**Visit note: tray glazing machine for small bakeries**

The customer leases and services bakery machines. Its bakeries brush egg on mooncakes and biscuits by hand, and the result varies with the person. They want a gantry machine that dips a flat brush in a pan of egg and draws it over the goods, tray by tray. They expect 60 machines a year.

- **Trays:** 600 x 400 x 22 mm, floor 570 x 370 mm inside, up to 5 kg loaded. They come warm from the first bake, up to 60 °C, and are loaded and taken off by hand.
- **Result:** egg over the whole tray floor. Goods are 15 to 35 mm high, one height per batch.
- **Egg pans:** they keep their own, 400 x 300 x 25 mm over the rim, floor 362 x 262 mm inside.
- **Pace:** 180 trays an hour with one person.
- **Place:** it stands on their 400 mm stands, with the tray 800 to 950 mm above the floor. Space is 1250 mm wide, 1100 mm deep without cord and hoses, and 1050 mm high above the stand. Mass at most 130 kg.
- **Supply:** 220 V single phase, at most 300 W. Air at 6 bar is on site.
- **Use:** egg drips, flour, and a wet cloth every shift, but no hose. Whatever touches egg comes out for washing without tools. People lean on the table's edge, so allow 500 N.
- **Safety:** electrics to EN 60204-1, with an emergency stop that takes power and air off the drives.
- **Service:** their fitters want bearings, motors and the brush as catalogue items.

We build it in our own small machine shop. There is no money for press tools or moulds at this number, and we do not make circuit boards.

## Design

**1. What the tray and the pan decide**

The pan's floor is 362 mm long, so the brush must be shorter than that. It therefore has to sweep along the tray's 600 mm side.

- *Moving the tray under a fixed brush.* Lengthwise, tray and pan on one slide need 900 mm to one side of the brush and 750 mm to the other. The space is 1250 mm. Crosswise it needs a 570 mm brush, which does not fit the pan.
- *Moving the brush over a standing tray.* Tray and pan lie side by side in 900 mm. The deck becomes 1130 x 860 mm. I choose this.

The brush has 330 mm of bristles, which leaves at least 12 mm to the pan's walls. The price is a strip at the front and rear of the tray that one stroke leaves dry, so each tray gets two (see the check).

**2. Heights, from the stand upward**

The deck's top is 440 mm above the feet and the tray rests 24 mm higher. On the 400 mm stand that is 864 mm above the floor.

The lowered bristle tips stand at 472 mm, 7 mm above the tray's floor. With 5 mm of bristle pressed on the goods, 12 mm is the lowest piece that can be glazed.

**3. Crossing from pan to tray**

The carriage must stop at the pan, past the wiper and at both ends of the tray, so a two-position air cylinder will not do. A screw of 10 mm lead would turn at 3000 rpm for 500 mm/s. A toothed belt on a 30-tooth pulley moves 150 mm a turn and needs 200 rpm.

- **Force:** carriage and head are estimated at 4.5 kg. Stopping from 500 mm/s in 11 mm takes 4.5 x 0.5² / (2 x 0.011) = 51 N. The 2 N m stepper gives 2 / 0.0239 = 84 N at its peak.
- **Rods:** two 20 mm hardened rods, 326 mm apart, span 890 mm between supports. Half the carriage (22 N) and the rod's own weight bend each by about 0.3 mm. Rods of 12 mm would bend about 1.9 mm, a large part of the 5 mm bristle pressure.
- **Ends:** a photoelectric sensor trips 25 mm before each rubber buffer. Braking and the controller's delay use about 16 mm.

**4. Dipping, and setting the brush height**

Goods height changes per batch, not per stroke, so a third motor is not needed. An air cylinder of 25 mm bore and 50 mm stroke lifts the head. A stop nut on its tail rod sets the low point. The ring area is π/4 x (25² - 10²) = 412 mm², which gives 247 N at 6 bar against about 20 N of head weight. Two 10 mm slide rods keep the bar square.

With the air vented, a raised head would sink under its own weight, about 25 N with a brush full of egg. A spring of 0.6 N/mm on each slide rod, under a clamp collar, holds it up. Raised, the springs are pressed in by 42 mm and give 2 x 0.6 x 42 = 50 N. Lowered, at 92 mm, they give 110 N, which leaves the cylinder 137 N.

Raised tips stand at 522 mm. The pan's brim can be at 515 mm, so a 40 mm stroke would drag the bristles over it.

The same nut sets the dip, so the pan's shelf also moves, by 20 mm, under thumb screws. A 10 mm wiper rod stands 4 mm into the raised bristles and takes off the drops.

**5. Bringing the tray out from under the gantry**

A full-width conveyor belt would catch egg and need washing. Instead, the tray slides on two polyethylene strips, and two chains push it with one dog each. Both front sprockets are keyed in line on one shaft, so the dogs stay abreast.

- **Force:** 5 kg at a friction of 0.3 takes 15 N, and 2 m/s² adds 10 N. The 3 N m motor through 20:40 teeth gives 6 / 0.0527 = 114 N. The margin is for chains stiff with dried egg.
- **Exit:** the dogs push the tray 280 mm out. Its middle is then still 114 mm behind the front end of the rails. Goods in the front half alone lie 93 mm ahead of the middle, so they do not tip it. At 330 mm the middle would be only 64 mm behind, and they could.
- **Heat:** at 60 °C the strip grows about 0.5% more than its aluminium rail. Clamped every 80 mm, a 4 mm strip buckles at 3.3 x (4/80)² = 0.8%. At 120 mm it would buckle at 0.4%.

**6. One deck as the datum**

Feed, gantry, pan and console all screw to one 10 mm aluminium deck, so their positions come from one drilling jig. Under it stands a welded frame of 40 x 40 x 1.5 mm stainless tube. For 500 N at the middle of the 988 mm front span, the moment is 124 N m. On about 2.5 cm³ that is 50 MPa.

**7. Keeping egg away from the electrics**

All five deck slots lie over an 800 x 600 mm drip tray, drawn out at the rear. The electrics sit on an upright aluminium plate to the right of it. Eight leads and tubes pass the deck through one sealing grommet, and all of them fall to a drip loop below. The traverse motor's cable hangs 20 mm lower there than at its driver; run level, it would lead drips in. A cable carrier takes two 6 mm air tubes and one sensor lead to the carriage. Its ledge leaves 25 mm for a finger above the raised brush bar.

The stop button drops a safety relay. That opens the motor supply's contactor and vents the air.

**8. How each family is made at 60 a year**

- **Sheet (304; floor, electrical plate and rating plate in 5052 aluminium):** laser cut, some of it folded, with 6.6 mm holes for M5 where it meets the welded frame.
- **Plates (6061):** deck, shelves and pan shelf are laser cut, then drilled and tapped in jigs.
- **Milled:** carriage plate, motor plates, belt block, dogs and polyethylene chain guides.
- **Bar and tube:** sawn and drilled. Shafts and posts start as ground bar, so only their ends and keyways are cut.
- **Bought:** steppers and drivers, PLC, touch screen, cylinder, head springs and their collars, ball bushings, UCP204 bearings, 08B chains, HTD 5M belts and the silicone lath brush.

**Assembly**

1. Weld the frame; fit feet, floor and the equipped electrical plate.
2. Hang motor, shafts, bearings and sensors under the deck; fit the belt and the chain guides; thread the chains with their lugs abreast; screw the deck down.
3. Fit dogs, rails, strips, side guides, pan shelf and wiper.
4. Stand up posts and shelves. With the carriage's head raised, press the springs down and clamp their collars, then lower the carriage in with its rods.
5. Fit the X belt, cable carrier and console; wire and test; close the panels.
6. Put in pan, trays and brush; set the stop nut and pan height.

**Washing and service**

- Two knurled nuts free the brush. The pan slides out to the right.
- The feed motor slides 9 mm in, so the endless belt goes on without prying.
- The idle shaft moves back 9 mm, which takes up 18 mm of 1524 mm of chain, or 1.2%.

**Check against the brief**

| Target | Verdict |
|---|---|
| Whole tray floor | Missed along the length: 505 mm of travel and 58 mm of bristle tips brush 563 of 570 mm, and the tray has 5 mm of play to each side. The strokes must reach up to 9 mm further at each end, and the left end sensor, which trips 5 mm past them, must be set closer. In depth met by calculation with two strokes. One covers 330 of 370 mm and leaves about 17 mm at the front and 24 mm at the rear dry. The controller therefore brushes twice, first with the dogs and the tray 17 mm further back, then with the tray pushed 41 mm forward: 330 + 41 = 371 mm. Whether that 1 mm is enough and the coat is even is to be tested. |
| Goods 15 to 35 mm | Met: from 12 mm. At 35 mm the tips end 4 mm above the pan's floor, so 0.4 l of egg is out of reach. |
| Own pans | Met: 330 x 58 mm of bristles dip into a floor of 362 x 262 mm |
| 180 trays an hour | Moves add up to about 9 s of the 20 s, with both strokes and the dogs run back after each tray; to be tested with an operator and the light curtain, which halts the motors and vents the air whenever a hand reaches in |
| 5 kg, 60 °C | Load met by calculation: 25 N of the feed's 114 N. The front 220 mm of each strip has no screws, so its flatness when warm is to be tested. |
| Tray height | Met: 864 mm, within 800 to 950 mm |
| Space | Met without guards, in 1250 x 1100 x 1050 mm: 1130 wide, about 975 deep over the main switch's knob and the air shut-off and about 1026 with a glazed tray pushed out, 932 high with the head up. Whether the guards and the curtain's distance fit in as well is to be checked |
| 130 kg | Estimate 100 kg, by groups nearer 113 kg, both without guards; to be weighed with them |
| 300 W | Met: (200 + 22) W / 0.85 = 261 W, which leaves 33 W of load for sensors and light curtain |
| 500 N on the edge | Met: 50 MPa, where 304 yields at about 200 MPa |
| Washing without tools | Met for brush, wiper rod, pan and drip tray. Missed for strips, dogs and chains, which catch drips too and are wiped in place. The rails with their strips, and the dogs, must come off by thumb screws and pins. How these hold the rails flat and in line, below a tray that slides 24 mm above the deck, has to be worked out; whether the chains may stay is for the buyer to say. |
| Wet cloth, drips | Drip tray and grommet provided; to be tested. Flour is not kept out yet: it can enter by the deck's slots and the rear vents, so vent filters and a cover for the electrics have to be worked out. |
| Emergency stop | Provided: drops motor power and air. The cylinder empties through its speed controllers, so the time that takes is to be tested. |
| EN 60204-1 | To be tested |
| Catalogue wearing parts | Met for bearings (UCP204, 6202, ball bushings) and motors (NEMA 23); strips and chain guides are ours. Open for the brush: if no maker stocks a 337 mm lath with M5 studs, the brush bar and end plates must be fitted to one that is stocked |

**Trade-offs, and hazards still to be removed**

- Each rod has a single bushing block, and the buffers sit about 100 to 120 mm off the carriage's middle. A hard hit twists the carriage, so they are a last resort. Whether the bushings bear it must be calculated before release; if not, each rod needs a second block.
- The steppers have no encoders. Lost steps show only at the sensors. How the controller catches them before the brush comes down in the wrong place is still open; failing that, the motors need encoders.
- With the air vented, the springs lift a lowered head with up to 110 - 20 = 90 N. That frees a hand below the brush but can pinch one above the bar, so it belongs in the risk assessment.
- The valve keeps its last position. If the head was down when the air was vented, returning air presses it down again, onto a hand that may be below. The controller therefore switches the up coil on before the air returns. Whether the valve shifts before the head moves is to be tested, and this too belongs in the risk assessment.
- The moving space has no guard, although the cylinder can press with 247 N, and upward, helped by the springs, the head can pinch with up to 247 + 110 - 20 = 337 N. This needs a risk assessment before delivery. Interlocked guards on the safety relay must close it, with a light curtain where the trays pass that vents the air and blocks the step pulses but leaves the motors holding, since each tray is slid in against the dogs. Whether that stop is safe enough, the curtain's distance and how trays pass it have to be worked out, within the 17 kg left.
- Rods and cylinder stand over food, so they are ordered and serviced with food-grade grease only.

The longer strokes, the guards, the light curtain, the vent filters, the cover for the electrics, and rails and dogs that come off without tools are not in the model yet, and its release waits for all of them.

design.py (build123d, millimetres) builds the pieces and their assembly, and ends with product, the parts list, where each made piece names the folder of its shop programs. Part 1 of 4:

FILE: design.py
"""Egg-glazing gantry for baking trays: a flat brush dips into a pan and is drawn over the pastries."""

import math

from build123d import *


# ---------------------------------------------------------------- sizes

PITCH = {3: 0.5, 4: 0.7, 5: 0.8, 6: 1.0, 8: 1.25, 10: 1.5, 16: 2.0}  # ISO metric coarse
CLEAR = {3: 3.4, 4: 4.5, 5: 5.5, 6: 6.6, 8: 9.0}
SINK = {4: 9.0, 5: 11.2}  # countersinks for ISO 10642
FLOAT_HOLE = 6.6  # for M5, where sheet meets the welded frame
LEAD = 0.5  # lead-in chamfer
BEND_R = {1.5: 1.5, 2: 2, 3: 4, 4: 6, 6: 12}  # inside radius by sheet thickness

# Cabinet
DECK_W, DECK_T, DECK_Z = 1130, 10, 440
DECK_D = 860
MID_Y, UNDER_Z = DECK_D / 2, DECK_Z - DECK_T
CABINET_W, BASE_Z, SKIN = 1070, 72, 1.2
CABINET_H = UNDER_Z - BASE_Z
FRAME_W, FRAME_D = 1068, 858
TUBE, TUBE_WALL, TUBE_R = 40, 1.5, 4
RIVET_NUT_D, RIVET_NUT_HEAD, RIVET_NUT_L = 7, 8, 11.5  # M5
CORNER_X, CORNER_Y = (FRAME_W - TUBE) / 2, (FRAME_D - TUBE) / 2
LOW_RAIL_Z, TOP_RAIL_Z, FLOOR_Z = BASE_Z + TUBE / 2, UNDER_Z - TUBE / 2, BASE_Z + TUBE
UPRIGHT_L, CROSS_L = CABINET_H - 2 * TUBE, FRAME_D - 2 * TUBE
CROSS_X, CROSS_SCREW_Y = 280, (-280, 0, 280)
EDGE_SCREW, TOP_SCREW_Z, MID_SCREW_Z = 27, 420, 256
FRONT_SCREW_X = [(FRAME_W / 2 - EDGE_SCREW) * k / 3 for k in (-3, -1, 1, 3)]
SIDE_SCREW_Y = [(FRAME_D / 2 - EDGE_SCREW) * k / 3 for k in (-3, -1, 1, 3)]
DECK_SCREW_X = [236 * k for k in range(-2, 3)]
FLOOR_W, FLOOR_SCREW_X = 986, (-440, 440)
DRIP_W, DRIP_D, DRIP_H, DRIP_AT = 600, 800, 20, (-100, 444)  # lies under all of the deck's slots
DRIP_SLOT, DRIP_NOTCH = (DRIP_W + 6, DRIP_H + 4), (80, 20)  # it is drawn out through the rear panel
GUSSET, GUSSET_T, GUSSET_CLIP, FOOT_INSET, FOOT_THREAD = 80, 8, 6, 26, 16
GUSSET_Z = BASE_Z + TUBE_R
LABEL_W, LABEL_H, LABEL_T, LABEL_AT = 112, 64, 0.8, (270, 342)
SWITCH_AT, SWITCH_HOLE, SWITCH_SCREW = (428, 335), 12, 32
GLAND_AT, GLAND_HOLE, INLET_AT, INLET_HOLE = (440, 150), 16.4, (410, 215), 14.4
AIR_SET_AT, AIR_SET_OUT, AIR_SET_HOLES = (290, INLET_AT[1]), 44, (48, 32)  # outside, on the rear panel
VENT_L, VENT_W, VENT_PITCH, VENT_ROWS, VENT_AT = 100, 4, 12, 5, [(390, 340), (-390, 220)]
CABLE_HOLE_AT, CABLE_HOLE, CABLE_HOLE_RIM, BUNDLE = (410, 122), 40, 8, 7.5
DECK_LEADS = {(-1, -1): 5, (0, -1): 6, (1, -1): 4, (-1, 0): 5, (0, 0): 3, (1, 0): 4, (0, 1): 6, (1, 1): 6}  # column and row in the grommet: diameter
DRIP_LOOP = 20
STUD_X, STUD_Y, STUD_Z, DECK_EARTH_AT = 470, (805, 500), 250, (440, 540)  # earth points

# Tray feed
LANE_X, CHAIN_GAUGE, RAIL_GAUGE = -128, 382, 274
CHAIN_X = (LANE_X - CHAIN_GAUGE / 2, LANE_X + CHAIN_GAUGE / 2)
RAIL_X = (LANE_X - RAIL_GAUGE / 2, LANE_X + RAIL_GAUGE / 2)
CHAIN_P, ROLLER_D, CHAIN_PIN, CHAIN_H, CHAIN_W, INNER_LINK_W = 12.7, 8.51, 4.45, 11.8, 14.5, 11.3  # ISO 606 08B-1
CHAIN_INNER = 11.5  # between the lugs: a dog of this width keeps them clear of the inner links
SPROCKET_N, RUN_LINKS = 26, 47
SPROCKET_R = CHAIN_P / 2 / math.sin(math.pi / SPROCKET_N)
PILLOW_H, PILLOW_HOLES, PILLOW_FOOT = 33.3, 95, 14  # UCP204
TAKE_UP = 3.5  # the idle blocks' bolts stand this far back in their slots, which leaves 9 to tighten the chains
SHAFT_D, SHAFT_Z, SHAFT_END = 20, UNDER_Z - PILLOW_H, 12
FRONT_SHAFT_Y = 128
SHAFT_Y = (FRONT_SHAFT_Y, FRONT_SHAFT_Y + RUN_LINKS * CHAIN_P)
CHAIN_Z = SHAFT_Z + SPROCKET_R
KEY, KEY_L, KEY_DEPTH, KEY_IN = 6, 22, 3.5, 11  # DIN 6885 A 6 x 6
FEED_BELT_X = 115
SHAFT_X0 = CHAIN_X[0] - SHAFT_END
DRIVE_SHAFT_L, IDLE_SHAFT_L = FEED_BELT_X + SHAFT_END - SHAFT_X0, CHAIN_GAUGE + 2 * SHAFT_END
SPROCKET_KEYS = (SHAFT_END + KEY_IN, SHAFT_END + CHAIN_GAUGE - KEY_IN)
PULLEY_KEY = FEED_BELT_X - KEY_IN - SHAFT_X0
SLOT_W, CHAIN_SLOT_L, CHAIN_SLOT_Y = 30, 138, (SHAFT_Y[0] - 11, SHAFT_Y[1] + 21)  # the dogs swing through them
PULLEY_SLOT_L, PULLEY_SLOT_Y = 72, 106
BELT_P, BELT_W, BELT_PLD, BELT_BACK, BELT_TOOTH = 5, 15, 0.57, 1.17, 2.06  # HTD 5M
FEED_TEETH, FEED_BELT_TEETH, FEED_CENTRES, FEED_SLOPE = (40, 20), 90, 149.15, 18
FEED_MOTOR_Y = SHAFT_Y[0] + FEED_CENTRES * math.cos(math.radians(FEED_SLOPE))
FEED_MOTOR_Z = SHAFT_Z - FEED_CENTRES * math.sin(math.radians(FEED_SLOPE))
MOTOR_HOLES, MOTOR_PILOT, MOTOR_W, MOTOR_FLANGE = 47.14, 38.1, 57, 5  # NEMA 23
MOTOR_SHAFT, MOTOR_SHAFT_L, MOTOR_FLAT_L, PULLEY_OUT, PULLEY_SCREW_L = 8, 21, 15, 16.5, 8
MOUNT_W, MOUNT_T, MOUNT_WEB, MOUNT_R, MOUNT_BORE, MOUNT_SCREW, MOUNT_TAP = 70, 10, 5, 6, 38.2, 20, 14
MOUNT_STEP = MOTOR_W / 2 + 1  # the thick foot begins this far from the motor's axis
MOUNT_SLACK, MOUNT_TIGHT = 9, 3  # how far the feed motor slides to fit its belt and to tighten it
FEED_MOUNT_X, FEED_MOUNT_Y = FEED_BELT_X + PULLEY_OUT, FEED_MOTOR_Y - (MOUNT_SLACK - MOUNT_TIGHT) / 2
RAIL_W, RAIL_H, RAIL_WALL, RAIL_R, RAIL_L, RAIL_Y = 30, 20, 2, 2.5, 680, 346
STRIP_W, STRIP_T = 20, 4
RAIL_SCREW_Y = [-120 + 80 * k for k in range(6)]
SLEEVE_D, SLEEVE_HOLE = 8, 8.2
GUIDE_Y0, GUIDE_L, GUIDE_IN, GUIDE_OUT, GUIDE_T, GUIDE_R = 165, 520, 38, 27, 10, 6
GROOVE_W, GROOVE_FLOOR = 20, 3.3
GUIDE_SCREW_IN, GUIDE_SCREW_Y = 22, (50, 270, 480)
LUG_L, LUG_H, LUG_HOLE_UP = 23, 18, 13  # ISO 606 attachment M2
DOG_LINK, DOG_NOSE, DOG_HEEL, DOG_SOLE, DOG_TOP, DOG_FINGER, DOG_HEEL_H = 37, 13, 45, 6, 29, 10, 4
DOG_Y = SHAFT_Y[0] + (DOG_LINK + 0.5) * CHAIN_P
TRAY_W, TRAY_D, TRAY_H, TRAY_RIM, TRAY_DRAFT, TRAY_X = 600, 400, 22, 6, 8, -117
TRAY_Z = DECK_Z + RAIL_H + STRIP_T
DOG_BITE = CHAIN_Z + DOG_TOP - TRAY_Z  # the dogs push on the tray's rear wall, below its rim
TRAY_AT = (TRAY_X, DOG_Y - DOG_NOSE - TRAY_D / 2 + TRAY_RIM + TRAY_DRAFT * (1 - DOG_BITE / TRAY_H))
SIDE_H = 45  # both side guides reach 5 up the tray's rim
SIDE_BAR, SIDE_BAR_X, SIDE_BAR_Y0, SIDE_BAR_L, SIDE_BAR_SCREW_Y = 40, -442, 50, 800, (20, 260, 500, 740)
FENCE_X, FENCE_Y0, FENCE_L, FENCE_T = 188, 55, 795, 4
FENCE_TAB, FENCE_FOOT, FENCE_SCREW, FENCE_TAB_Y = 44, 34, 24, 80
FENCE_SOLE_Y, FENCE_SOLE_L, FENCE_SOLE_SCREW_Y = 145, 640, (175, 465, 755)  # the long foot under the tray
SENSOR_HOLE, SENSOR_GAP, TRAY_SENSOR_AT = 12.5, 5, (LANE_X, 375)
INDEX_X, INDEX_SCREW_Y = -140, (60, 95)
INDEX_Y, INDEX_W, INDEX_FOOT, INDEX_H, INDEX_T = 172, 30, 122, 48, 2
DATUM_X, DATUM_Y, DATUM_Z = CHAIN_X[0] + 24, SHAFT_Y[0], CHAIN_Z - 2 * SPROCKET_R - DOG_TOP + 5  # sees the left dog under the drive sprocket, where the chain can't sag
DATUM_W, DATUM_FOOT, DATUM_FOOT_Y, DATUM_KNEE, DATUM_R, DATUM_T, DATUM_PAIR = 32, 40, 260, 24, 6, 3, 8

# Gantry
SHELF_Z, SHELF_T, SHELF_Y0, SHELF_L, SHELF_R = 612, 8, 102, 556, 2
POST_X, POST_Y, SHELF_W = (-487, 459), (135, 625), (60, 110)
POST_D, POST_L, POST_HOLES = 20, SHELF_Z - SHELF_T - DECK_Z, 48  # SHF20 flange
ROD_D, ROD_L, ROD_X0, ROD_Y = 20, 930, -505, (232, 558)
SUPPORT_X, SUPPORT_H, SUPPORT_HOLES = (ROD_X0 + 10, ROD_X0 + ROD_L - 10), 31, 42  # SK20
BLOCK_H, BLOCK_HOLES = 21, 40  # SC20UU
ROD_Z, GANTRY_Y = SHELF_Z + SUPPORT_H, sum(ROD_Y) / 2
BELT_Y, BELT_Z, IDLER_X, BELT_CENTRES, BELT_TEETH = 450, 660, -489, 960, 30
MOTOR_X, BELT_R = IDLER_X + BELT_CENTRES, BELT_TEETH * BELT_P / math.tau
MOUNT_Y = BELT_Y - PULLEY_OUT
BEARING_BORE, BEARING_D, BEARING_W = 15, 35, 11  # 6202
SEAT_D, AXLE_D = BEARING_D - 0.02, BEARING_BORE - 0.01  # N7 and g6
DRUM_Y, DRUM_L, DRUM_D, DRUM_RIM, DRUM_BACK, DRUM_WALL = 370, 93, 50, 58, 54, 3
TRACK_D, TRACK_W, LIP_D = 42.5, 18, 29
CLIP_D, CLIP_W, BEARING_IN = 37, 1.6, 4  # DIN 472 35 x 1.5
SPACER_D, SPACER_BORE, SPACER_L = 20, 15.5, DRUM_L - DRUM_WALL - BEARING_IN - 2 * BEARING_W
COLLAR_D, COLLAR_L, AXLE_L, AXLE_TAPS = 21, 8, 85.5, (14, 16)
STAND_Y = DRUM_Y + DRUM_L - DRUM_WALL + COLLAR_L
STAND_W, STAND_T, STAND_TOP, STAND_R, STAND_SCREW, STAND_SLIDE = 56, 12, 30, 20, 16, 10
STOP_X, STOP_Y, STOP_W, STOP_FOOT, STOP_H, STOP_T = (-457, 424), 504, 44, 56, 70, 6
STOP_SCREW, STOP_PAIR, BUFFER_D, BUFFER_L = 36, 11, 20, 15
END_SENSOR_BACK = 10  # behind the buffer's face; set to 35, it trips 25 before the buffer, and the carriage brakes in 16
LEDGE_X0, LEDGE_L, LEDGE_Y, LEDGE_W, LEDGE_T = -510, 1010, 322, 40, 8
LEDGE_SCREW_X, LEDGE_RISE = (-498, -474, 464, 488), 10  # its spacers keep 25 free for a finger over the raised brush bar
LEDGE_Z = SHELF_Z + LEDGE_RISE + LEDGE_T
LEAD_Y, SADDLE_X, SADDLE_Y, SADDLE_H = LEDGE_Y + 10, -277, LEDGE_Y + 16, 8  # the left sensor's lead and its clip

# Carriage and brush head
HEAD_X, PLATE_W, PLATE_L, PLATE_T, PLATE_R = 126, 86, 410, 8, 3
PLATE_Z = ROD_Z + BLOCK_H
PLATE_TOP = PLATE_Z + PLATE_T
BUSHING_Y, BUSHING_D, BUSHING_PCD = 124, 19, 29  # LMF10UU
NOSE_D, TIE_RODS, CYLINDER_L, STROKE = 22, 28, 126, 50
GRIP_L, GRIP_W, GRIP_SCREW, GRIP_ALONG, GRIP_SIDE, GRIP_TAP = 72, 40, 15, 26, 14.5, 10
GRIP_TEETH, GRIP_GROOVE, GRIP_DEPTH, GRIP_GROOVE_L = 14, 3, 2.2, 19
GRIP_BED, GRIP_LAND, CLAMP_T = 20, 1.8, 8
GRIP_H = round(PLATE_Z - (BELT_Z - BELT_R + BELT_PLD), 1)
BAR_W, BAR_H, BAR_L, BAR_Z, BAR_TAP = 45, 25, 340, 547, 14
PISTON_THREAD, PISTON_PITCH = 10, 1.25
SLIDE_ROD_D, SLIDE_ROD_L, SLIDE_HOLES = 10, 180, 32  # SHF10 flange
SPRING_L = 38  # the head springs under the lowered head; 88 when it is raised, 130 free
CHEEK_T, CHEEK_H, CHEEK_R, CHEEK_SCREW, CHEEK_SCREW_DOWN = 4, 52, 4, 10, 14
BACK_H, STUD_L = 14, 16  # the brush's back and its two studs
BRUSH_L = BAR_L - 3  # it slides in between the end plates even when warm from washing, and is drawn up against the rear one
BRISTLE_H, BRISTLE_L, BRISTLE_W, BRISTLE_ROWS, BRISTLE_GAP = 36, 330, (38, 58), 7, 1.2  # wide at the root and at the tips
BRUSH_DOWN = BAR_H + BACK_H / 2
BRUSH_Z, TIP_Z = BAR_Z - BRUSH_DOWN, BAR_Z - BAR_H - BACK_H - BRISTLE_H
LINK_P, LINK_H, FREE_LINKS, LYING_LINKS = 20, 14, 28, 22
CARRIER_X, CARRIER_Y, CARRIER_Z = -10, 316, LEDGE_Z + LINK_H / 2
CARRIER_END, CARRIER_SCREW = (HEAD_X - 24, PLATE_TOP + 7.5), (20, 29)
LOOP_R, LOOP_LEAST_R, TIE_X = 60, 28, (10, 390)
RELIEF_AT = (LYING_LINKS * LINK_P + 9, 14.2)  # cable ties on the fixed and the moving end
TRAVERSE = (STOP_X[0] + BUFFER_L + PLATE_W / 2 - HEAD_X, STOP_X[1] - BUFFER_L - PLATE_W / 2 - HEAD_X)
FEED = (SHAFT_Y[0] + CHAIN_P / 2 - DOG_Y, SHAFT_Y[1] - CHAIN_P / 2 - DOG_Y)  # the straight upper run
FEED_OUT = 280  # the glazed tray is taken off here; goods in its front half alone don't tip it yet

# Egg pan and wiper
PAN_W, PAN_D, PAN_H, PAN_AT, PAN_Z = 300, 400, 25, (333, 400), 470  # its floor is set just under the lowered bristles
WIPER_X, WIPER_Z, WIPER_D, WIPER_L, WIPER_TAP = 288, 521, 10, 466, 14  # set 4 into the raised bristles
STAGE_X0, STAGE_W, STAGE_D, STAGE_T, STAGE_R = 197, 218, 392, 4, 4  # the pan's shelf
PAN_GUIDES = ((205, 356), (400, 377))  # x and distance of two pairs of screw heads that the pan slides in between
SLIDER_W, SLIDER_L, SLIDER_H, SLIDER_LIP, SLIDER_PLAY = 40, 17, 26, 3, 0.2
SLIDER_THUMB, SLIDER_SCREW, SLIDER_TAP = 6, 12, 10
PAN_RISE = WIPER_Z - WIPER_D / 2 - PAN_Z - SLIDER_H  # the pan is raised when the stop nut raises the brush
EAR_W, EAR_FOOT, EAR_H, EAR_T, EAR_SCREW, EAR_PAIR = 30, 42, 110, 4, 28, 7.5
EAR_SLOT = (PAN_Z + SLIDER_THUMB + (CLEAR[6] - 6) / 2 - DECK_Z, 98)

# Console
CONSOLE_X, CONSOLE_W, CONSOLE_Y, CONSOLE_Z = 383, 316, 22, 756
FACE_L, FACE_SLOPE, LIP_SLOPE, LIP_L, BACK_L = 207, 25, 37, 45, 85
HOOD_T, SKIRT_H, SKIRT_SCREW_Y, SKIRT_SCREW_DOWN = 1.5, 30, (50, 170), 20
BOX_T, BOX_GAP = 2, 0.3
BOX_HOLE, BOX_HOLE_AT = 20.4, (88, 65)  # the leads rise between the screen and the stop button's contacts
SCREEN_AT, SCREEN_CUT, BUTTON_AT, BUTTON_HOLE = (-22, 104), (192, 138), (116, 104), 22.3
LEG, LEG_WALL, LEG_R, LEG_Y, LEG_X = 25, 1.5, 3, 73, (CONSOLE_X - 142, CONSOLE_X + 142)
PAD_W, PAD_D, PAD_T, PAD_R, PAD_HOLES = 66, 72, 4, 6, (48, 54)

# Electrical plate
RACK_X, RACK_Y, RACK_L, RACK_FLANGE, RACK_T = CROSS_X + 24, 440, 700, 42, 4
RACK_Z = FLOOR_Z + SKIN
RACK_H = UNDER_Z - 6 - RACK_Z
DIN_AT, DIN_L, DIN_SCREWS = (335, 325), 450, (-215, 0, 215)  # EN 60715 35 x 7.5
DUCT_AT, DUCT_L, DUCT_W, DUCT_SCREWS = (380, 242), 540, 25, (-250, 0, 250)
EARTH_AT, RACK_HOLE_AT, RACK_HOLE = (660, 135), (575, 280), 22
SCREWED_UNITS = {  # y, z, distance between the two screws
    "Mains filter": (140, 165, 62), "Motor supply": (276, 172, 187), "X driver": (450, 163, 112), "Feed driver": (580, 163, 112),
    "Valve": (640, 330, 40), "Dump valve": (720, 215, 76), "Pressure switch": (750, 345, 44)}
CLIPPED_UNITS = {"Breaker": 150, "Control supply": 200, "Safety relay": 245, "Contactor": 290, "PLC": 400, "Terminal row": 510}  # y
UNIT_SIZES = {  # width, height, depth, and the terminals in a row
    "Breaker": (36, 81, 70, 2), "Control supply": (40, 90, 100, 5), "Safety relay": (22.5, 99, 114, 4), "Contactor": (45, 62, 60, 4),
    "PLC": (130, 90, 75, 16), "Terminal row": (72, 56, 48, 12), "Mains filter": (50, 60, 30), "Motor supply": (159, 97, 30),
    "X driver": (100, 76, 34), "Feed driver": (100, 76, 34), "Pressure switch": (30, 30, 36)}


def polar(length, degrees, start=(0, 0)):
    return start[0] + length * math.cos(math.radians(degrees)), start[1] + length * math.sin(math.radians(degrees))


def grid(xs, ys):
    return [(x, y) for x in xs for y in ys]


def pair(middle, apart):
    return middle - apart / 2, middle + apart / 2


# The console's side view, as (y, z): the face's two edges, and the two edges of its underside
FACE_FRONT = (CONSOLE_Y, CONSOLE_Z)
FACE_BACK = polar(FACE_L, FACE_SLOPE, FACE_FRONT)
UNDER_FRONT, UNDER_BACK = polar(LIP_L, -LIP_SLOPE, FACE_FRONT), polar(BACK_L, -LIP_SLOPE, FACE_BACK)
UNDER_SLOPE = math.degrees(math.atan2(UNDER_BACK[1] - UNDER_FRONT[1], UNDER_BACK[0] - UNDER_FRONT[0]))
LEG_L = UNDER_FRONT[1] + (LEG_Y - UNDER_FRONT[0]) * math.tan(math.radians(UNDER_SLOPE)) - DECK_Z - PAD_T
HOOD_AT = Pos(CONSOLE_X, *FACE_FRONT) * Rot(FACE_SLOPE, 0, 0)
BOX_AT = Pos(CONSOLE_X, *UNDER_FRONT) * Rot(UNDER_SLOPE, 0, 0)
BOX_W = CONSOLE_W - 2 * (HOOD_T + BOX_GAP)
BOX_SCREWS = [tuple((BOX_AT.inverse() * HOOD_AT * Pos(0, y, -SKIRT_SCREW_DOWN)).position)[1:] for y in SKIRT_SCREW_Y]

# Hole patterns
FRONT_SCREWS = grid(FRONT_SCREW_X, (LOW_RAIL_Z, TOP_SCREW_Z)) + grid(FRONT_SCREW_X[::3], [MID_SCREW_Z])
SIDE_SCREWS = grid(SIDE_SCREW_Y, (LOW_RAIL_Z, TOP_RAIL_Z)) + grid(SIDE_SCREW_Y[::3], [MID_SCREW_Z])
FLOOR_SCREWS = grid(FLOOR_SCREW_X, pair(MID_Y, 2 * CORNER_Y))
RACK_SCREWS = [(CROSS_X, MID_Y + y) for y in CROSS_SCREW_Y]
DECK_SCREWS = grid(DECK_SCREW_X, pair(MID_Y, 2 * CORNER_Y))
FEED_MOUNT_SCREWS = grid([FEED_MOUNT_X], pair(FEED_MOUNT_Y, 2 * MOUNT_SCREW))
PILLOW_BOLTS = [p for y in (SHAFT_Y[0], SHAFT_Y[1] + TAKE_UP) for p in grid(RAIL_X, pair(y, PILLOW_HOLES))]
RAIL_SCREWS = grid(RAIL_X, [RAIL_Y + y for y in RAIL_SCREW_Y])
GUIDE_SCREW_X = (CHAIN_X[0] + GUIDE_SCREW_IN, CHAIN_X[1] - GUIDE_SCREW_IN)
GUIDE_SCREWS = grid(GUIDE_SCREW_X, [GUIDE_Y0 + y for y in GUIDE_SCREW_Y])
SIDE_BAR_SCREWS = [(SIDE_BAR_X, SIDE_BAR_Y0 + y) for y in SIDE_BAR_SCREW_Y]
FENCE_HOLES = [(FENCE_SCREW, FENCE_TAB_Y)] + grid([FENCE_T - FENCE_SCREW], FENCE_SOLE_SCREW_Y)
FENCE_SCREWS = [(FENCE_X + x, FENCE_Y0 + y) for x, y in FENCE_HOLES]
PAN_SCREWS = [p for x, apart in PAN_GUIDES for p in grid([x], pair(PAN_AT[1], apart))]
SLIDER_SCREWS = grid(pair(WIPER_X, 2 * SLIDER_SCREW), pair(PAN_AT[1], WIPER_L - SLIDER_L))
AIR_SET_SCREWS = grid(pair(0, AIR_SET_HOLES[0]), [AIR_SET_HOLES[1]])
DATUM_SCREWS = grid([RAIL_X[0]], pair(DATUM_FOOT_Y, 2 * DATUM_PAIR))
INDEX_SCREWS = grid([INDEX_X], INDEX_SCREW_Y)
POST_SCREWS = [grid([x], [v for y in POST_Y for v in pair(y, POST_HOLES)]) for x in POST_X]
EAR_SCREWS = grid(pair(WIPER_X, 2 * EAR_PAIR), pair(PAN_AT[1], WIPER_L + 2 * EAR_SCREW))
PAD_SCREWS = [p for x in LEG_X for p in grid(pair(x, PAD_HOLES[0]), pair(LEG_Y, PAD_HOLES[1]))]
DECK_TAPPED = {8: PILLOW_BOLTS, 6: SIDE_BAR_SCREWS + POST_SCREWS[0] + POST_SCREWS[1], 4: RAIL_SCREWS + [DECK_EARTH_AT],
               5: GUIDE_SCREWS + FENCE_SCREWS + INDEX_SCREWS + DATUM_SCREWS + EAR_SCREWS + PAD_SCREWS}
SUPPORT_SCREWS = [grid([x], [v for y in ROD_Y for v in pair(y, SUPPORT_HOLES)]) for x in SUPPORT_X]
STOP_SCREWS = [grid([x + out * STOP_SCREW], pair(STOP_Y, 2 * STOP_PAIR)) for x, out in zip(STOP_X, (-1, 1))]
LEDGE_SCREWS = [grid(LEDGE_SCREW_X[:2], [LEDGE_Y]), grid(LEDGE_SCREW_X[2:], [LEDGE_Y])]
STAND_SCREWS = grid(pair(IDLER_X, 2 * STAND_SCREW), [STAND_Y + STAND_T / 2])
MOUNT_SCREWS = grid(pair(MOTOR_X, 2 * MOUNT_SCREW), [MOUNT_Y])
SHELF_TAPPED = [{6: POST_SCREWS[k] + SUPPORT_SCREWS[k], 5: STOP_SCREWS[k] + LEDGE_SCREWS[k]} for k in (0, 1)]
SHELF_PLAIN = (STAND_SCREWS, MOUNT_SCREWS)
MOTOR_SCREWS = grid(pair(0, MOTOR_HOLES), pair(0, MOTOR_HOLES))
BLOCK_SCREWS = [p for y in ROD_Y for p in grid(pair(0, BLOCK_HOLES), pair(y - GANTRY_Y, BLOCK_HOLES))]
BUSHINGS = grid([0], pair(0, 2 * BUSHING_Y))
BUSHING_SCREWS = [polar(BUSHING_PCD / 2, 45 + 90 * k, p) for p in BUSHINGS for k in range(4)]
CYLINDER_SCREWS = grid(pair(0, TIE_RODS), pair(0, TIE_RODS))
GRIP_SCREWS = grid(pair(0, 2 * GRIP_SCREW), [BELT_Y - GANTRY_Y])
CLAMP_SCREWS = grid(pair(0, 2 * GRIP_ALONG), pair(0, 2 * GRIP_SIDE))
CLAMP_HOLES = [(x, y + BELT_Y - GANTRY_Y) for x, y in CLAMP_SCREWS]
CARRIER_SCREWS = [(CARRIER_END[0] - HEAD_X + x, CARRIER_Y - GANTRY_Y) for x in CARRIER_SCREW]
SLIDE_SCREWS = grid(pair(0, SLIDE_HOLES), pair(0, 2 * BUSHING_Y))
CHEEK_SCREWS = grid(pair(0, 2 * CHEEK_SCREW), [-CHEEK_SCREW_DOWN])
DOG_HOLES = grid(pair(0, CHAIN_P), [LUG_HOLE_UP])
DIN_HOLES = [(DIN_AT[0] + y, DIN_AT[1]) for y in DIN_SCREWS]
DUCT_HOLES = [(DUCT_AT[0] + y, DUCT_AT[1]) for y in DUCT_SCREWS]
UNIT_HOLES = [p for y, z, apart in SCREWED_UNITS.values() for p in grid(pair(y, apart), [z])]
RACK_TAPPED = DIN_HOLES + DUCT_HOLES + UNIT_HOLES + [EARTH_AT]

UP, DOWN, LEFT, RIGHT, FRONT, BACK = (0, 0, 1), (0, 0, -1), (-1, 0, 0), (1, 0, 0), (0, -1, 0), (0, 1, 0)
STANDING, HANGING = (Align.CENTER, Align.CENTER, Align.MIN), (Align.CENTER, Align.CENTER, Align.MAX)


# ---------------------------------------------------------------- features that many pieces share

def facing(point, way):
    """A place whose z points along way; on an upright face its y points up."""
    across = Vector(RIGHT) if abs(way[2]) == 1 else Vector(UP).cross(Vector(way))
    return Plane(point, across, way).location


def blind(d, depth):
    Cylinder(d / 2, depth, align=HANGING, mode=Mode.SUBTRACT)


def tapped(d, depth, pitch=None):
    """A blind thread, drilled three pitches deeper."""
    pitch = pitch or PITCH[d]
    blind(d, depth)
    blind(d - pitch, depth + 3 * pitch)


def sunk(d):
    CounterSinkHole(CLEAR[d] / 2, SINK[d] / 2, counter_sink_angle=90)


def brick(x0, x1, y0, y1, z0, z1, mode=Mode.ADD):
    with Locations((x0, y0, z0)):
        Box(x1 - x0, y1 - y0, z1 - z0, align=Align.MIN, mode=mode)


def peg(d, z0, z1, at=(0, 0), mode=Mode.ADD):
    with Locations((*at, z0)):
        Cylinder(d / 2, z1 - z0, align=STANDING, mode=mode)


def outline(plane, points):
    with BuildSketch(plane) as sketch:
        with BuildLine():
            Polyline(*points, close=True)
        make_face()
    return sketch.sketch


def half_section(*points):
    """The outline (radius, z) of a round piece."""
    return outline(Plane.XZ, points)


def tube_section(plane, w, h, wall, r):
    with BuildSketch(plane) as section:
        RectangleRounded(w, h, r)
        RectangleRounded(w - 2 * wall, h - 2 * wall, r - wall, mode=Mode.SUBTRACT)
    return section.sketch


def angle_section(plane, foot, leg, t):
    """Sheet with one square bend: the foot runs along the plane's x, the leg along its y."""
    with BuildSketch(plane) as section:
        Polygon((0, 0), (foot, 0), (foot, t), (t, t), (t, leg), (0, leg), align=None)
        fillet(section.vertices().sort_by_distance((0, 0, 0))[0], BEND_R[t] + t)
        fillet(section.vertices().sort_by_distance((t, t, 0))[0], BEND_R[t])
    return section.sketch


def channel_section(plane, w, leg, t):
    """Sheet with two square bends: the web lies on the plane's x, the legs run along its y."""
    with BuildSketch(plane) as section:
        Rectangle(w, leg, align=(Align.CENTER, Align.MIN))
        with Locations((0, t)):
            Rectangle(w - 2 * t, leg, align=(Align.CENTER, Align.MIN), mode=Mode.SUBTRACT)
        fillet(section.vertices().group_by(Axis.Y)[1], BEND_R[t])
        fillet(section.vertices().group_by(Axis.Y)[0], BEND_R[t] + t)
    return section.sketch


# ---------------------------------------------------------------- cabinet

def rail_seats(side_holes, top_holes):
    return [facing((x, -TUBE / 2, z), FRONT) for x, z in side_holes] + [Pos(x, 0, TUBE / 2) for x in top_holes]


NUT_SEATS = {  # where tubes and sheet take rivet nuts
    "Top rail": rail_seats(grid(FRONT_SCREW_X, [TOP_SCREW_Z - TOP_RAIL_Z]), DECK_SCREW_X),
    "Bottom rail": rail_seats(grid(FRONT_SCREW_X, [0]), FLOOR_SCREW_X),
    "Side rail": rail_seats(grid(SIDE_SCREW_Y, [0]), []),
    "Upright": [facing((TUBE / 2 - EDGE_SCREW, -TUBE / 2, MID_SCREW_Z - FLOOR_Z), FRONT), facing((TUBE / 2, EDGE_SCREW - TUBE / 2, MID_SCREW_Z - FLOOR_Z), RIGHT)],
    "Cross rail": [Pos(0, y, TUBE / 2) for y in CROSS_SCREW_Y],
    "Console box": [facing((way[0] * BOX_W / 2, y, z), way) for way in (LEFT, RIGHT) for y, z in BOX_SCREWS]}


def nut_seats(name):
    with Locations(*NUT_SEATS[name]):
        CounterSinkHole(RIVET_NUT_D / 2, RIVET_NUT_HEAD / 2, 2 * TUBE_WALL, counter_sink_angle=90)


def frame_rail(name, length):
    """Mitred square tube along x; its outer wall faces -y."""
    with BuildPart() as rail:
        extrude(tube_section(Plane.YZ, TUBE, TUBE, TUBE_WALL, TUBE_R), length / 2 + 1, both=True)
        for way in (-1, 1):
            split(bisect_by=Plane((way * (length - TUBE) / 2, 0, 0), z_dir=(-way, -1, 0)))
        nut_seats(name)
    return rail.part


def make_top_rail():
    return frame_rail("Top rail", FRAME_W)


def make_bottom_rail():
    return frame_rail("Bottom rail", FRAME_W)


def make_side_rail():
    return frame_rail("Side rail", FRAME_D)


def make_upright():
    with BuildPart() as upright:
        extrude(tube_section(Plane.XY, TUBE, TUBE, TUBE_WALL, TUBE_R), UPRIGHT_L)
        nut_seats("Upright")
    return upright.part


def make_cross_rail():
    with BuildPart() as rail:
        extrude(tube_section(Plane.XZ, TUBE, TUBE, TUBE_WALL, TUBE_R), CROSS_L / 2, both=True)
        nut_seats("Cross rail")
    return rail.part


def make_foot_plate():
    with BuildPart() as plate:
        with BuildSketch():
            Polygon((GUSSET_CLIP, 0), (GUSSET, 0), (GUSSET, GUSSET_CLIP), (GUSSET_CLIP, GUSSET), (0, GUSSET), (0, GUSSET_CLIP), align=None)
        extrude(amount=GUSSET_T)
        with Locations((FOOT_INSET, FOOT_INSET, GUSSET_T)):
            Hole(FOOT_THREAD / 2)
    return plate.part


def panel_face(width, screws):
    """A cabinet panel, with y as the height above the floor."""
    with BuildSketch() as face:
        with Locations((0, BASE_Z + CABINET_H / 2)):
            RectangleRounded(width, CABINET_H, 1)
        with Locations(*screws):
            Circle(FLOAT_HOLE / 2, mode=Mode.SUBTRACT)
    return face.sketch


def make_front_panel():
    with BuildPart() as panel:
        extrude(panel_face(CABINET_W, FRONT_SCREWS), SKIN)
        with Locations((*SWITCH_AT, SKIN)):
            Hole(SWITCH_HOLE / 2)
            with GridLocations(0, 2 * SWITCH_SCREW, 1, 2):
                Hole(CLEAR[4] / 2)
    return panel.part


def make_rear_panel():
    with BuildPart() as panel:  # seen from behind, so x is reversed
        extrude(panel_face(CABINET_W, FRONT_SCREWS), SKIN)
        with BuildSketch():
            for (x, z), d in ((GLAND_AT, GLAND_HOLE), (INLET_AT, INLET_HOLE)):
                with Locations((-x, z)):
                    Circle(d / 2)
            with Locations(*[(-x, z) for x, z in VENT_AT]), GridLocations(0, VENT_PITCH, 1, VENT_ROWS):
                SlotOverall(VENT_L, VENT_W)
            with Locations((-AIR_SET_AT[0], AIR_SET_AT[1])), Locations(*AIR_SET_SCREWS):
                Circle(CLEAR[4] / 2)
            with Locations((-DRIP_AT[0], FLOOR_Z)):
                RectangleRounded(*DRIP_SLOT, 1, align=(Align.CENTER, Align.MIN))
                RectangleRounded(DRIP_NOTCH[0], DRIP_SLOT[1] + DRIP_NOTCH[1], 10, align=(Align.CENTER, Align.MIN))
        extrude(amount=SKIN, mode=Mode.SUBTRACT)
    return panel.part


def make_side_panel():
    with BuildPart() as panel:
        extrude(panel_face(FRAME_D, SIDE_SCREWS), SKIN)
    return panel.part


def make_floor_panel():
    with BuildPart() as panel:
        with BuildSketch():
            with Locations((0, MID_Y)):
                RectangleRounded(FLOOR_W, FRAME_D - 2, 2)
            with Locations(*FLOOR_SCREWS, *RACK_SCREWS):
                Circle(FLOAT_HOLE / 2, mode=Mode.SUBTRACT)
        extrude(amount=SKIN)
    return panel.part


def make_rating_plate():
    with BuildPart() as plate:
        with BuildSketch():
            RectangleRounded(LABEL_W, LABEL_H, 2)
        extrude(amount=LABEL_T)
    return plate.part


def make_deck():
    with BuildPart() as deck:
        with BuildSketch():
            with Locations((0, MID_Y)):
                RectangleRounded(DECK_W, DECK_D, 2)
            with Locations(*grid(CHAIN_X, CHAIN_SLOT_Y)):
                SlotOverall(CHAIN_SLOT_L, SLOT_W, rotation=90, mode=Mode.SUBTRACT)
            with Locations((FEED_BELT_X, PULLEY_SLOT_Y)):
                SlotOverall(PULLEY_SLOT_L, SLOT_W, rotation=90, mode=Mode.SUBTRACT)
            for at, d in ((CABLE_HOLE_AT, CABLE_HOLE), (TRAY_SENSOR_AT, SENSOR_HOLE)):
                with Locations(at):
                    Circle(d / 2, mode=Mode.SUBTRACT)
        extrude(amount=-DECK_T)
        for d, places in DECK_TAPPED.items():
            with Locations(*places):
                Hole(d / 2)
        with Locations(*DECK_SCREWS, *FEED_MOUNT_SCREWS):
            sunk(5)
    return deck.part


def make_electrical_plate():
    with BuildPart() as plate:  # x along the cabinet's depth, y up, the units on z = 0
        heel = Plane((RACK_Y, RACK_Z, 0), x_dir=DOWN, z_dir=RIGHT)
        extrude(angle_section(heel, RACK_FLANGE, RACK_H, RACK_T), RACK_L / 2, both=True)
        with Locations(*RACK_TAPPED):
            Hole(4 / 2)
        with Locations(RACK_HOLE_AT):
            Hole(RACK_HOLE / 2)
        with Locations(*[at for x, y in RACK_SCREWS for at in (facing((y, RACK_Z, x - RACK_X), FRONT), Pos(y, TOP_RAIL_Z, 0))]):
            Hole(FLOAT_HOLE / 2)
    return plate.part


# ---------------------------------------------------------------- tray feed

def keyed_shaft(length, keys):
    with BuildPart() as shaft:
        with BuildSketch(Plane.YZ):
            Circle(SHAFT_D / 2)
        extrude(amount=length)
        chamfer(shaft.edges().filter_by(GeomType.CIRCLE), 2 * LEAD)
        with BuildSketch(Plane.XY.offset(SHAFT_D / 2)):
            with Locations(*grid(keys, [0])):
                SlotOverall(KEY_L, KEY)
        extrude(amount=-KEY_DEPTH, mode=Mode.SUBTRACT)
    return shaft.part


def make_drive_shaft():
    return keyed_shaft(DRIVE_SHAFT_L, (*SPROCKET_KEYS, PULLEY_KEY))


def make_idle_shaft():
    return keyed_shaft(IDLE_SHAFT_L, SPROCKET_KEYS)


def motor_mount(reach, slide):
    """Carries a NEMA 23 motor on z = 0 of a thin web; the thick foot's screwed edge lies at y = -reach. slide: room to fit and tension the belt."""
    with BuildPart() as mount:
        with BuildSketch() as face:
            with Locations((0, -reach)):
                Rectangle(MOUNT_W + slide, reach + MOUNT_W / 2, align=(Align.CENTER, Align.MIN))
            fillet(face.vertices().group_by(Axis.Y)[-1], MOUNT_R)
            for d, places in ((MOUNT_BORE, [(0, 0)]), (CLEAR[5], MOTOR_SCREWS)):
                with Locations(*places):
                    if slide:
                        SlotCenterToCenter(slide, d, mode=Mode.SUBTRACT)
                    else:
                        Circle(d / 2, mode=Mode.SUBTRACT)
        extrude(amount=MOUNT_WEB)
        brick(*pair(0, MOUNT_W + slide), -reach, -MOUNT_STEP, MOUNT_WEB - MOUNT_T, 0)
        with Locations(*[facing((x, -reach, 0), FRONT) for x in pair(0, 2 * MOUNT_SCREW)]):
            tapped(5, MOUNT_TAP)
    return mount.part


def make_feed_motor_plate():
    return motor_mount(UNDER_Z - FEED_MOTOR_Z, MOUNT_SLACK + MOUNT_TIGHT)


def make_tray_rail():
    with BuildPart() as rail:
        extrude(tube_section(Plane.XZ, RAIL_W, RAIL_H, RAIL_WALL, RAIL_R), RAIL_L / 2, both=True)
        with Locations(*[(0, y, RAIL_H / 2) for y in RAIL_SCREW_Y]):
            Hole(CLEAR[4] / 2)
            blind(SLEEVE_HOLE, 2 * RAIL_WALL)
    return rail.part


def make_wear_strip():
    with BuildPart() as strip:
        Box(STRIP_W, RAIL_L, STRIP_T, align=HANGING)
        with Locations(*grid([0], RAIL_SCREW_Y)):
            sunk(4)
    return strip.part


def make_left_chain_guide():
    with BuildPart() as guide:  # the chain runs along y at x = 0
        with BuildSketch():
            with Locations((-GUIDE_OUT, 0)):
                RectangleRounded(GUIDE_OUT + GUIDE_IN, GUIDE_L, GUIDE_R, align=Align.MIN)
        extrude(amount=GUIDE_T)
        with BuildSketch(Plane.XY.offset(GROOVE_FLOOR)):
            Rectangle(GROOVE_W, GUIDE_L, align=(Align.CENTER, Align.MIN))
        extrude(amount=GUIDE_T, mode=Mode.SUBTRACT)
        with Locations(*[(GUIDE_SCREW_IN, y, GUIDE_T) for y in GUIDE_SCREW_Y]):
            sunk(5)
    return guide.part


def make_right_chain_guide():
    with BuildPart() as guide:
        add(mirror(make_left_chain_guide(), Plane.YZ, mode=Mode.PRIVATE))
    return guide.part


def make_pusher_dog():
    with BuildPart() as dog:  # y = 0 is the line of the chain's pins; the finger pushes the tray and the long heel bears on the chain
        with BuildSketch():
            Polygon((-DOG_NOSE, DOG_SOLE), (DOG_HEEL, DOG_SOLE), (DOG_HEEL, DOG_SOLE + DOG_HEEL_H), (DOG_FINGER - DOG_NOSE, DOG_TOP), (-DOG_NOSE, DOG_TOP), align=None)
            with Locations(*DOG_HOLES):
                Circle(CLEAR[4] / 2, mode=Mode.SUBTRACT)
        extrude(amount=CHAIN_INNER / 2, both=True)
    return dog.part


def make_side_bar():
    with BuildPart() as bar:
        Box(SIDE_BAR, SIDE_BAR_L, SIDE_H, align=(Align.CENTER, Align.MIN, Align.MAX))
        with Locations(*grid([0], SIDE_BAR_SCREW_Y)):
            Hole(CLEAR[6] / 2)
    return bar.part


def make_side_fence():
    rise = BEND_R[FENCE_T] + FENCE_T
    with BuildPart() as fence:
        with BuildSketch(Plane.YZ):
            with Locations((0, rise)):
                RectangleRounded(FENCE_L, SIDE_H - rise, 3, align=Align.MIN)
        extrude(amount=FENCE_T)
        extrude(angle_section(Plane.XZ.offset(-FENCE_TAB_Y), FENCE_FOOT, SIDE_H / 2, FENCE_T), FENCE_TAB / 2, both=True)
        sole = Plane((FENCE_T, FENCE_SOLE_Y, 0), x_dir=LEFT, z_dir=BACK)
        extrude(angle_section(sole, FENCE_FOOT, SIDE_H / 2, FENCE_T), FENCE_SOLE_L, dir=BACK)
        with Locations(*FENCE_HOLES):
            Hole(CLEAR[5] / 2)
    return fence.part


def make_index_bracket():
    with BuildPart() as bracket:
        extrude(angle_section(Plane.YZ, INDEX_FOOT, INDEX_H, INDEX_T), INDEX_W / 2, both=True)
        with Locations(*[(0, INDEX_Y - y) for y in INDEX_SCREW_Y]):
            Hole(CLEAR[5] / 2)
        with Locations(facing((0, 0, PILLOW_H), FRONT)):
            Hole(SENSOR_HOLE / 2)
    return bracket.part


def make_datum_bracket():
    half, rise, reach, drop = DATUM_W / 2, BEND_R[DATUM_T] + DATUM_T, DATUM_FOOT_Y - DATUM_Y, UNDER_Z - DATUM_Z
    with BuildPart() as bracket:  # the foot lies behind the pillow block, and the leg leans forward under the sprocket
        with BuildSketch(Plane.YZ) as leg:
            Polygon((-half, rise), (half, rise), (half, DATUM_KNEE), (reach + half, drop - half), (reach + half, drop + half),
                    (reach - half, drop + half), (-half, DATUM_KNEE + DATUM_W), align=None)
            fillet(leg.vertices().sort_by(Axis.Y)[2:], DATUM_R)
        extrude(amount=DATUM_T)
        extrude(angle_section(Plane.XZ, DATUM_FOOT, DATUM_KNEE / 2, DATUM_T), half, both=True)
        with Locations(*[(x - DATUM_X, y - DATUM_FOOT_Y) for x, y in DATUM_SCREWS]):
            Hole(CLEAR[5] / 2)
        with Locations(facing((0, reach, drop), LEFT)):
            Hole(SENSOR_HOLE / 2)
    return bracket.part


# ---------------------------------------------------------------- gantry

def make_post():
    with BuildPart() as post:
        Cylinder(POST_D / 2, POST_L, align=STANDING)
        chamfer(post.edges().filter_by(GeomType.CIRCLE), 2 * LEAD)
    return post.part


def shelf(side):
    with BuildPart() as plate:
        with BuildSketch():
            with Locations((POST_X[side], SHELF_Y0 + SHELF_L / 2)):
                RectangleRounded(SHELF_W[side], SHELF_L, SHELF_R)
        extrude(amount=-SHELF_T)
        for d, places in (*SHELF_TAPPED[side].items(), (CLEAR[5], SHELF_PLAIN[side])):
            with Locations(*places):
                Hole(d / 2)
    return plate.part


def make_left_shelf():
    return shelf(0)


def make_right_shelf():
    return shelf(1)


def make_x_motor_plate():
    return motor_mount(BELT_Z - SHELF_Z, 0)


def make_idler_stand():
    reach = BELT_Z - SHELF_Z
    with BuildPart() as stand:
        with BuildSketch() as face:
            with Locations((0, -reach)):
                Rectangle(STAND_W, reach + STAND_TOP, align=(Align.CENTER, Align.MIN))
            fillet(face.vertices().group_by(Axis.Y)[-1], STAND_R)
            SlotCenterToCenter(STAND_SLIDE, CLEAR[8], mode=Mode.SUBTRACT)  # belt tension
        extrude(amount=STAND_T)
        with Locations(*[facing((x, -reach, STAND_T / 2), FRONT) for x in pair(0, 2 * STAND_SCREW)]):
            tapped(5, MOUNT_TAP)
    return stand.part


def make_idler_drum():
    track = BELT_Y - DRUM_Y
    with BuildPart() as drum:  # the open end is at z = 0
        revolve(half_section(
            (SEAT_D / 2 + LEAD, 0), (DRUM_RIM / 2, 0), (DRUM_RIM / 2, DRUM_WALL), (DRUM_D / 2, DRUM_WALL),
            (DRUM_D / 2, track - TRACK_W / 2), (TRACK_D / 2, track - TRACK_W / 2), (TRACK_D / 2, track + TRACK_W / 2),
            (DRUM_BACK / 2, track + TRACK_W / 2), (DRUM_BACK / 2, DRUM_L), (LIP_D / 2, DRUM_L), (LIP_D / 2, DRUM_L - DRUM_WALL),
            (SEAT_D / 2, DRUM_L - DRUM_WALL), (SEAT_D / 2, LEAD)), Axis.Z)
        with Locations((0, 0, BEARING_IN)):
            blind(CLIP_D, CLIP_W)
    return drum.part


def make_idler_axle():
    with BuildPart() as axle:
        Cylinder(COLLAR_D / 2, COLLAR_L, align=STANDING)
        with Locations((0, 0, COLLAR_L)):
            Cylinder(AXLE_D / 2, AXLE_L, align=STANDING)
        chamfer(axle.edges().sort_by(Axis.Z)[-1], LEAD)
        with Locations((0, 0, COLLAR_L + AXLE_L)):
            tapped(6, AXLE_TAPS[0])
        with Locations(facing((0, 0, 0), DOWN)):
            tapped(8, AXLE_TAPS[1])
    return axle.part


def make_idler_spacer():
    with BuildPart() as spacer:
        Cylinder(SPACER_D / 2, SPACER_L, align=STANDING)
        Hole(SPACER_BORE / 2)
    return spacer.part


STOP_UP = PLATE_Z + PLATE_T / 2 - SHELF_Z


def make_stop_bracket():
    with BuildPart() as bracket:
        extrude(angle_section(Plane.XZ, STOP_FOOT, STOP_H, STOP_T), STOP_W / 2, both=True)
        fillet(bracket.edges().filter_by(Axis.X).group_by(Axis.Z)[-1], 3)
        with Locations(*grid([STOP_SCREW], pair(0, 2 * STOP_PAIR))):
            Hole(CLEAR[5] / 2)
        for y, d in ((STOP_PAIR, CLEAR[6]), (-STOP_PAIR, SENSOR_HOLE)):
            with Locations(facing((0, y, STOP_UP), LEFT)):
                Hole(d / 2)
    return bracket.part


def make_carrier_ledge():
    with BuildPart() as ledge:
        with Locations((LEDGE_X0, 0, 0)):
            Box(LEDGE_L, LEDGE_W, LEDGE_T, align=(Align.MIN, Align.CENTER, Align.MAX))
        with Locations(*grid(LEDGE_SCREW_X, [0])):
            sunk(5)
        with Locations((SADDLE_X, SADDLE_Y - LEDGE_Y)):
            Hole(3 / 2)
    return ledge.part


# ---------------------------------------------------------------- carriage and brush head

def make_carriage_plate():
    with BuildPart() as plate:
        with BuildSketch():
            RectangleRounded(PLATE_W, PLATE_L, PLATE_R)
        extrude(amount=-PLATE_T)
        for d, places in ((CLEAR[6], BLOCK_SCREWS), (CLEAR[5], CYLINDER_SCREWS + GRIP_SCREWS), (CLEAR[4], CLAMP_HOLES), (4, BUSHING_SCREWS), (3, CARRIER_SCREWS)):
            with Locations(*places):
                Hole(d / 2)
        for d, places in ((BUSHING_D, BUSHINGS), (NOSE_D, [(0, 0)])):
            with Locations(*places):
                CounterSinkHole(d / 2, d / 2 + LEAD, counter_sink_angle=90)
    return plate.part


def make_belt_block():
    with BuildPart() as block:  # the grooves take seven teeth of each end of the belt; the clamp seats on the lands
        Box(GRIP_L, GRIP_W, GRIP_H, align=HANGING)
        Box(GRIP_L, GRIP_W, GRIP_LAND, align=STANDING)
        Box(GRIP_L, GRIP_BED, GRIP_LAND, align=STANDING, mode=Mode.SUBTRACT)
        with BuildSketch():
            with GridLocations(BELT_P, 0, GRIP_TEETH, 1):
                SlotOverall(GRIP_GROOVE_L, GRIP_GROOVE, rotation=90)
        extrude(amount=-GRIP_DEPTH, mode=Mode.SUBTRACT)
        with Locations(*CLAMP_SCREWS):
            Hole(CLEAR[4] / 2)
        with Locations(*[facing((x, 0, -GRIP_H), DOWN) for x in pair(0, 2 * GRIP_SCREW)]):
            tapped(5, GRIP_TAP)
    return block.part


def make_belt_clamp():
    with BuildPart() as clamp:
        with BuildSketch():
            RectangleRounded(GRIP_L, GRIP_W, 2)
            with Locations(*CLAMP_SCREWS):
                Circle(4 / 2, mode=Mode.SUBTRACT)
        extrude(amount=CLAMP_T)
    return clamp.part


def make_brush_bar():
    with BuildPart() as bar:
        Box(BAR_W, BAR_L, BAR_H, align=HANGING)
        Hole(PISTON_THREAD / 2)
        with Locations(*SLIDE_SCREWS):
            tapped(5, BAR_TAP)
        for way in (FRONT, BACK):
            with Locations(*[facing((x, way[1] * BAR_L / 2, z), way) for x, z in CHEEK_SCREWS]):
                tapped(5, BAR_TAP)
    return bar.part


def make_end_plate():
    with BuildPart() as plate:
        with BuildSketch() as face:
            Rectangle(BAR_W, CHEEK_H, align=(Align.CENTER, Align.MAX))
            fillet(face.vertices().group_by(Axis.Y)[0], CHEEK_R)
            with Locations(*CHEEK_SCREWS):
                Circle(CLEAR[5] / 2, mode=Mode.SUBTRACT)
            with Locations((-BAR_W / 2, -BRUSH_DOWN)):  # the brush's stud slides in from the side
                SlotCenterToCenter(BAR_W, CLEAR[5], mode=Mode.SUBTRACT)
            fillet(face.vertices().group_by(Axis.X)[0].filter_by_position(Axis.Y, *pair(-BRUSH_DOWN, BACK_H)), 2)
        extrude(amount=CHEEK_T)
    return plate.part

def make_wiper_bracket():
    with BuildPart() as bracket:
        extrude(angle_section(Plane.YZ, EAR_FOOT, EAR_H, EAR_T), EAR_W / 2, both=True)
        fillet(bracket.edges().filter_by(Axis.Y).group_by(Axis.Z)[-1], 3)
        with Locations(*grid(pair(0, 2 * EAR_PAIR), [EAR_SCREW])):
            Hole(CLEAR[5] / 2)
        with BuildSketch(Plane.XZ):
            with Locations((0, sum(EAR_SLOT) / 2)):
                SlotCenterToCenter(EAR_SLOT[1] - EAR_SLOT[0], CLEAR[6], rotation=90)
        extrude(amount=-EAR_T, mode=Mode.SUBTRACT)
    return bracket.part


def make_wiper_rod():
    with BuildPart() as rod:
        Cylinder(WIPER_D / 2, WIPER_L, align=STANDING)
        with Locations((0, 0, WIPER_L), facing((0, 0, 0), DOWN)):
            tapped(6, WIPER_TAP)
    return rod.part


def make_pan_shelf():
    with BuildPart() as plate:  # a tongue reaches to each wiper bracket
        with BuildSketch() as face:
            with Locations((STAGE_X0 + STAGE_W / 2, PAN_AT[1])):
                Rectangle(STAGE_W, STAGE_D)
            with Locations((WIPER_X, PAN_AT[1])):
                Rectangle(SLIDER_W, WIPER_L - 2 * LEAD)
            fillet(face.vertices(), STAGE_R)
        extrude(amount=-STAGE_T)
        for d, places in ((CLEAR[5], SLIDER_SCREWS), (5, PAN_SCREWS)):
            with Locations(*places):
                Hole(d / 2)
    return plate.part


def make_shelf_slider():
    with BuildPart() as slider:  # z = 0 lies on the wiper bracket, between the two lips; y = 0 stands on the shelf
        brick(*pair(0, SLIDER_W), 0, SLIDER_H, -SLIDER_L, SLIDER_LIP)
        brick(*pair(0, EAR_W + SLIDER_PLAY), 0, SLIDER_H, 0, SLIDER_LIP, Mode.SUBTRACT)
        with Locations((0, SLIDER_THUMB)):
            Hole(6 / 2)
        with Locations(*[facing((x, 0, -SLIDER_L / 2), FRONT) for x in pair(0, 2 * SLIDER_SCREW)]):
            tapped(5, SLIDER_TAP)
    return slider.part


# ---------------------------------------------------------------- console

def make_console_hood():
    """The face lies on z = 0 with y up its slope; lip and back lean toward +y."""
    t, r, lean = HOOD_T, BEND_R[HOOD_T], FACE_SLOPE + LIP_SLOPE
    sharp, blunt = 1 / math.tan(math.radians(lean / 2)), math.tan(math.radians(lean / 2))
    lip, back = polar(LIP_L, -lean), polar(BACK_L, -lean, (FACE_L, 0))
    outer, inner = [(0, 0), (FACE_L, 0)], [(t * sharp, -t), (FACE_L - t * blunt, -t)]
    flat = (r + t) * sharp + t, FACE_L - (r + t) * blunt - t
    with BuildPart() as hood:
        with BuildSketch(Plane.YZ) as section:
            Polygon(lip, polar(t, 90 - lean, lip), *inner, polar(-t, 90 - lean, back), back, *outer[::-1], align=None)
            for corners, radius in ((outer, r + t), (inner, r)):
                for corner in corners:
                    fillet(section.vertices().sort_by_distance((*corner, 0))[0], radius)
        extrude(amount=CONSOLE_W / 2 - r - t, both=True)
        across = Plane((0, sum(flat) / 2, 0), x_dir=RIGHT, z_dir=BACK)
        extrude(channel_section(across, CONSOLE_W, SKIRT_H, t), (flat[1] - flat[0]) / 2, both=True)
        heel = (flat[0], -(r + t))
        with BuildSketch(Plane.YZ.offset(CONSOLE_W / 2)):
            Polygon(heel, (flat[0], -2 * SKIRT_H), polar(2 * SKIRT_H, -lean, heel), align=None)
        trim = extrude(amount=-t, mode=Mode.SUBTRACT)
        mirror(trim, Plane.YZ, mode=Mode.SUBTRACT)
        with BuildSketch():
            with Locations(SCREEN_AT):
                RectangleRounded(*SCREEN_CUT, 1)
            with Locations(BUTTON_AT):
                Circle(BUTTON_HOLE / 2)
        extrude(amount=-t, mode=Mode.SUBTRACT)
        with Locations(*[facing((CONSOLE_W / 2, y, -SKIRT_SCREW_DOWN), RIGHT) for y in SKIRT_SCREW_Y]):
            Hole(FLOAT_HOLE / 2)
    return hood.part


def make_console_box():
    """The underside lies on z = 0 with y up its slope; the side walls follow the inside of the hood."""
    t, r, room = BOX_T, BEND_R[BOX_T], HOOD_T + BEND_R[HOOD_T] + LEAD
    lean = LIP_SLOPE + UNDER_SLOPE
    length = math.dist(UNDER_FRONT, UNDER_BACK)
    front, back = (HOOD_T + LEAD) / math.sin(math.radians(lean)), length - (HOOD_T + LEAD) / math.sin(math.radians(lean))
    back_heel = back - (r + t) / math.tan(math.radians(lean))
    drop = room / math.sin(math.radians(FACE_SLOPE + LIP_SLOPE))
    with BuildPart() as box:
        across = Plane((0, (front + back_heel) / 2, 0), x_dir=RIGHT, z_dir=FRONT)
        extrude(channel_section(across, BOX_W, r + t + LEAD, t), (back_heel - front) / 2, both=True)
        with BuildSketch(Plane.YZ.offset(BOX_W / 2)):
            Polygon((front, r + t), (back_heel, r + t), (back_heel, r + t + LEAD), polar(BACK_L - drop, 180 - lean, (back, 0)),
                    polar(LIP_L - drop, 180 - lean, (front, 0)), (front, r + t + LEAD), align=None)
        wall = extrude(amount=-t)
        mirror(wall, Plane.YZ)
        nut_seats("Console box")
        with Locations(BOX_HOLE_AT):
            Hole(BOX_HOLE / 2)
    return box.part


def make_console_leg():
    with BuildPart() as leg:
        extrude(tube_section(Plane.XY, LEG, LEG, LEG_WALL, LEG_R), LEG_L + LEG)
        split(bisect_by=Plane(Pos(0, 0, LEG_L) * Rot(UNDER_SLOPE, 0, 0)), keep=Keep.BOTTOM)
    return leg.part


def make_console_foot():
    with BuildPart() as foot:
        with BuildSketch():
            RectangleRounded(PAD_W, PAD_D, PAD_R)
            with GridLocations(*PAD_HOLES, 2, 2):
                Circle(CLEAR[5] / 2, mode=Mode.SUBTRACT)
            Circle(CLEAR[5] / 2, mode=Mode.SUBTRACT)  # vents the leg while it is welded
        extrude(amount=PAD_T)
    return foot.part


# ---------------------------------------------------------------- bought: fasteners

def screw(d, length, head, key, socket):
    """head: its outline (radius, z) from the shank outward and up. socket: (top, depth)."""
    tip = 0.6 * PITCH[d]
    with BuildPart() as part:
        revolve(half_section((0, -length), (d / 2 - tip, -length), (d / 2, tip - length), *head, (0, socket[0])), Axis.Z)
        with BuildSketch(Plane.XY.offset(socket[0])):
            RegularPolygon(key / 2, 6, major_radius=False)
        extrude(amount=-socket[1], mode=Mode.SUBTRACT)
    return part.part


def make_cap_screw(d, length):
    head, key = {3: (5.5, 2.5), 4: (7, 3), 5: (8.5, 4), 6: (10, 5), 8: (13, 6), 10: (16, 8)}[d]
    return screw(d, length, [(d / 2, 0), (head / 2, 0), (head / 2, 0.9 * d), (0.45 * head, d)], key, (d, 0.55 * d))
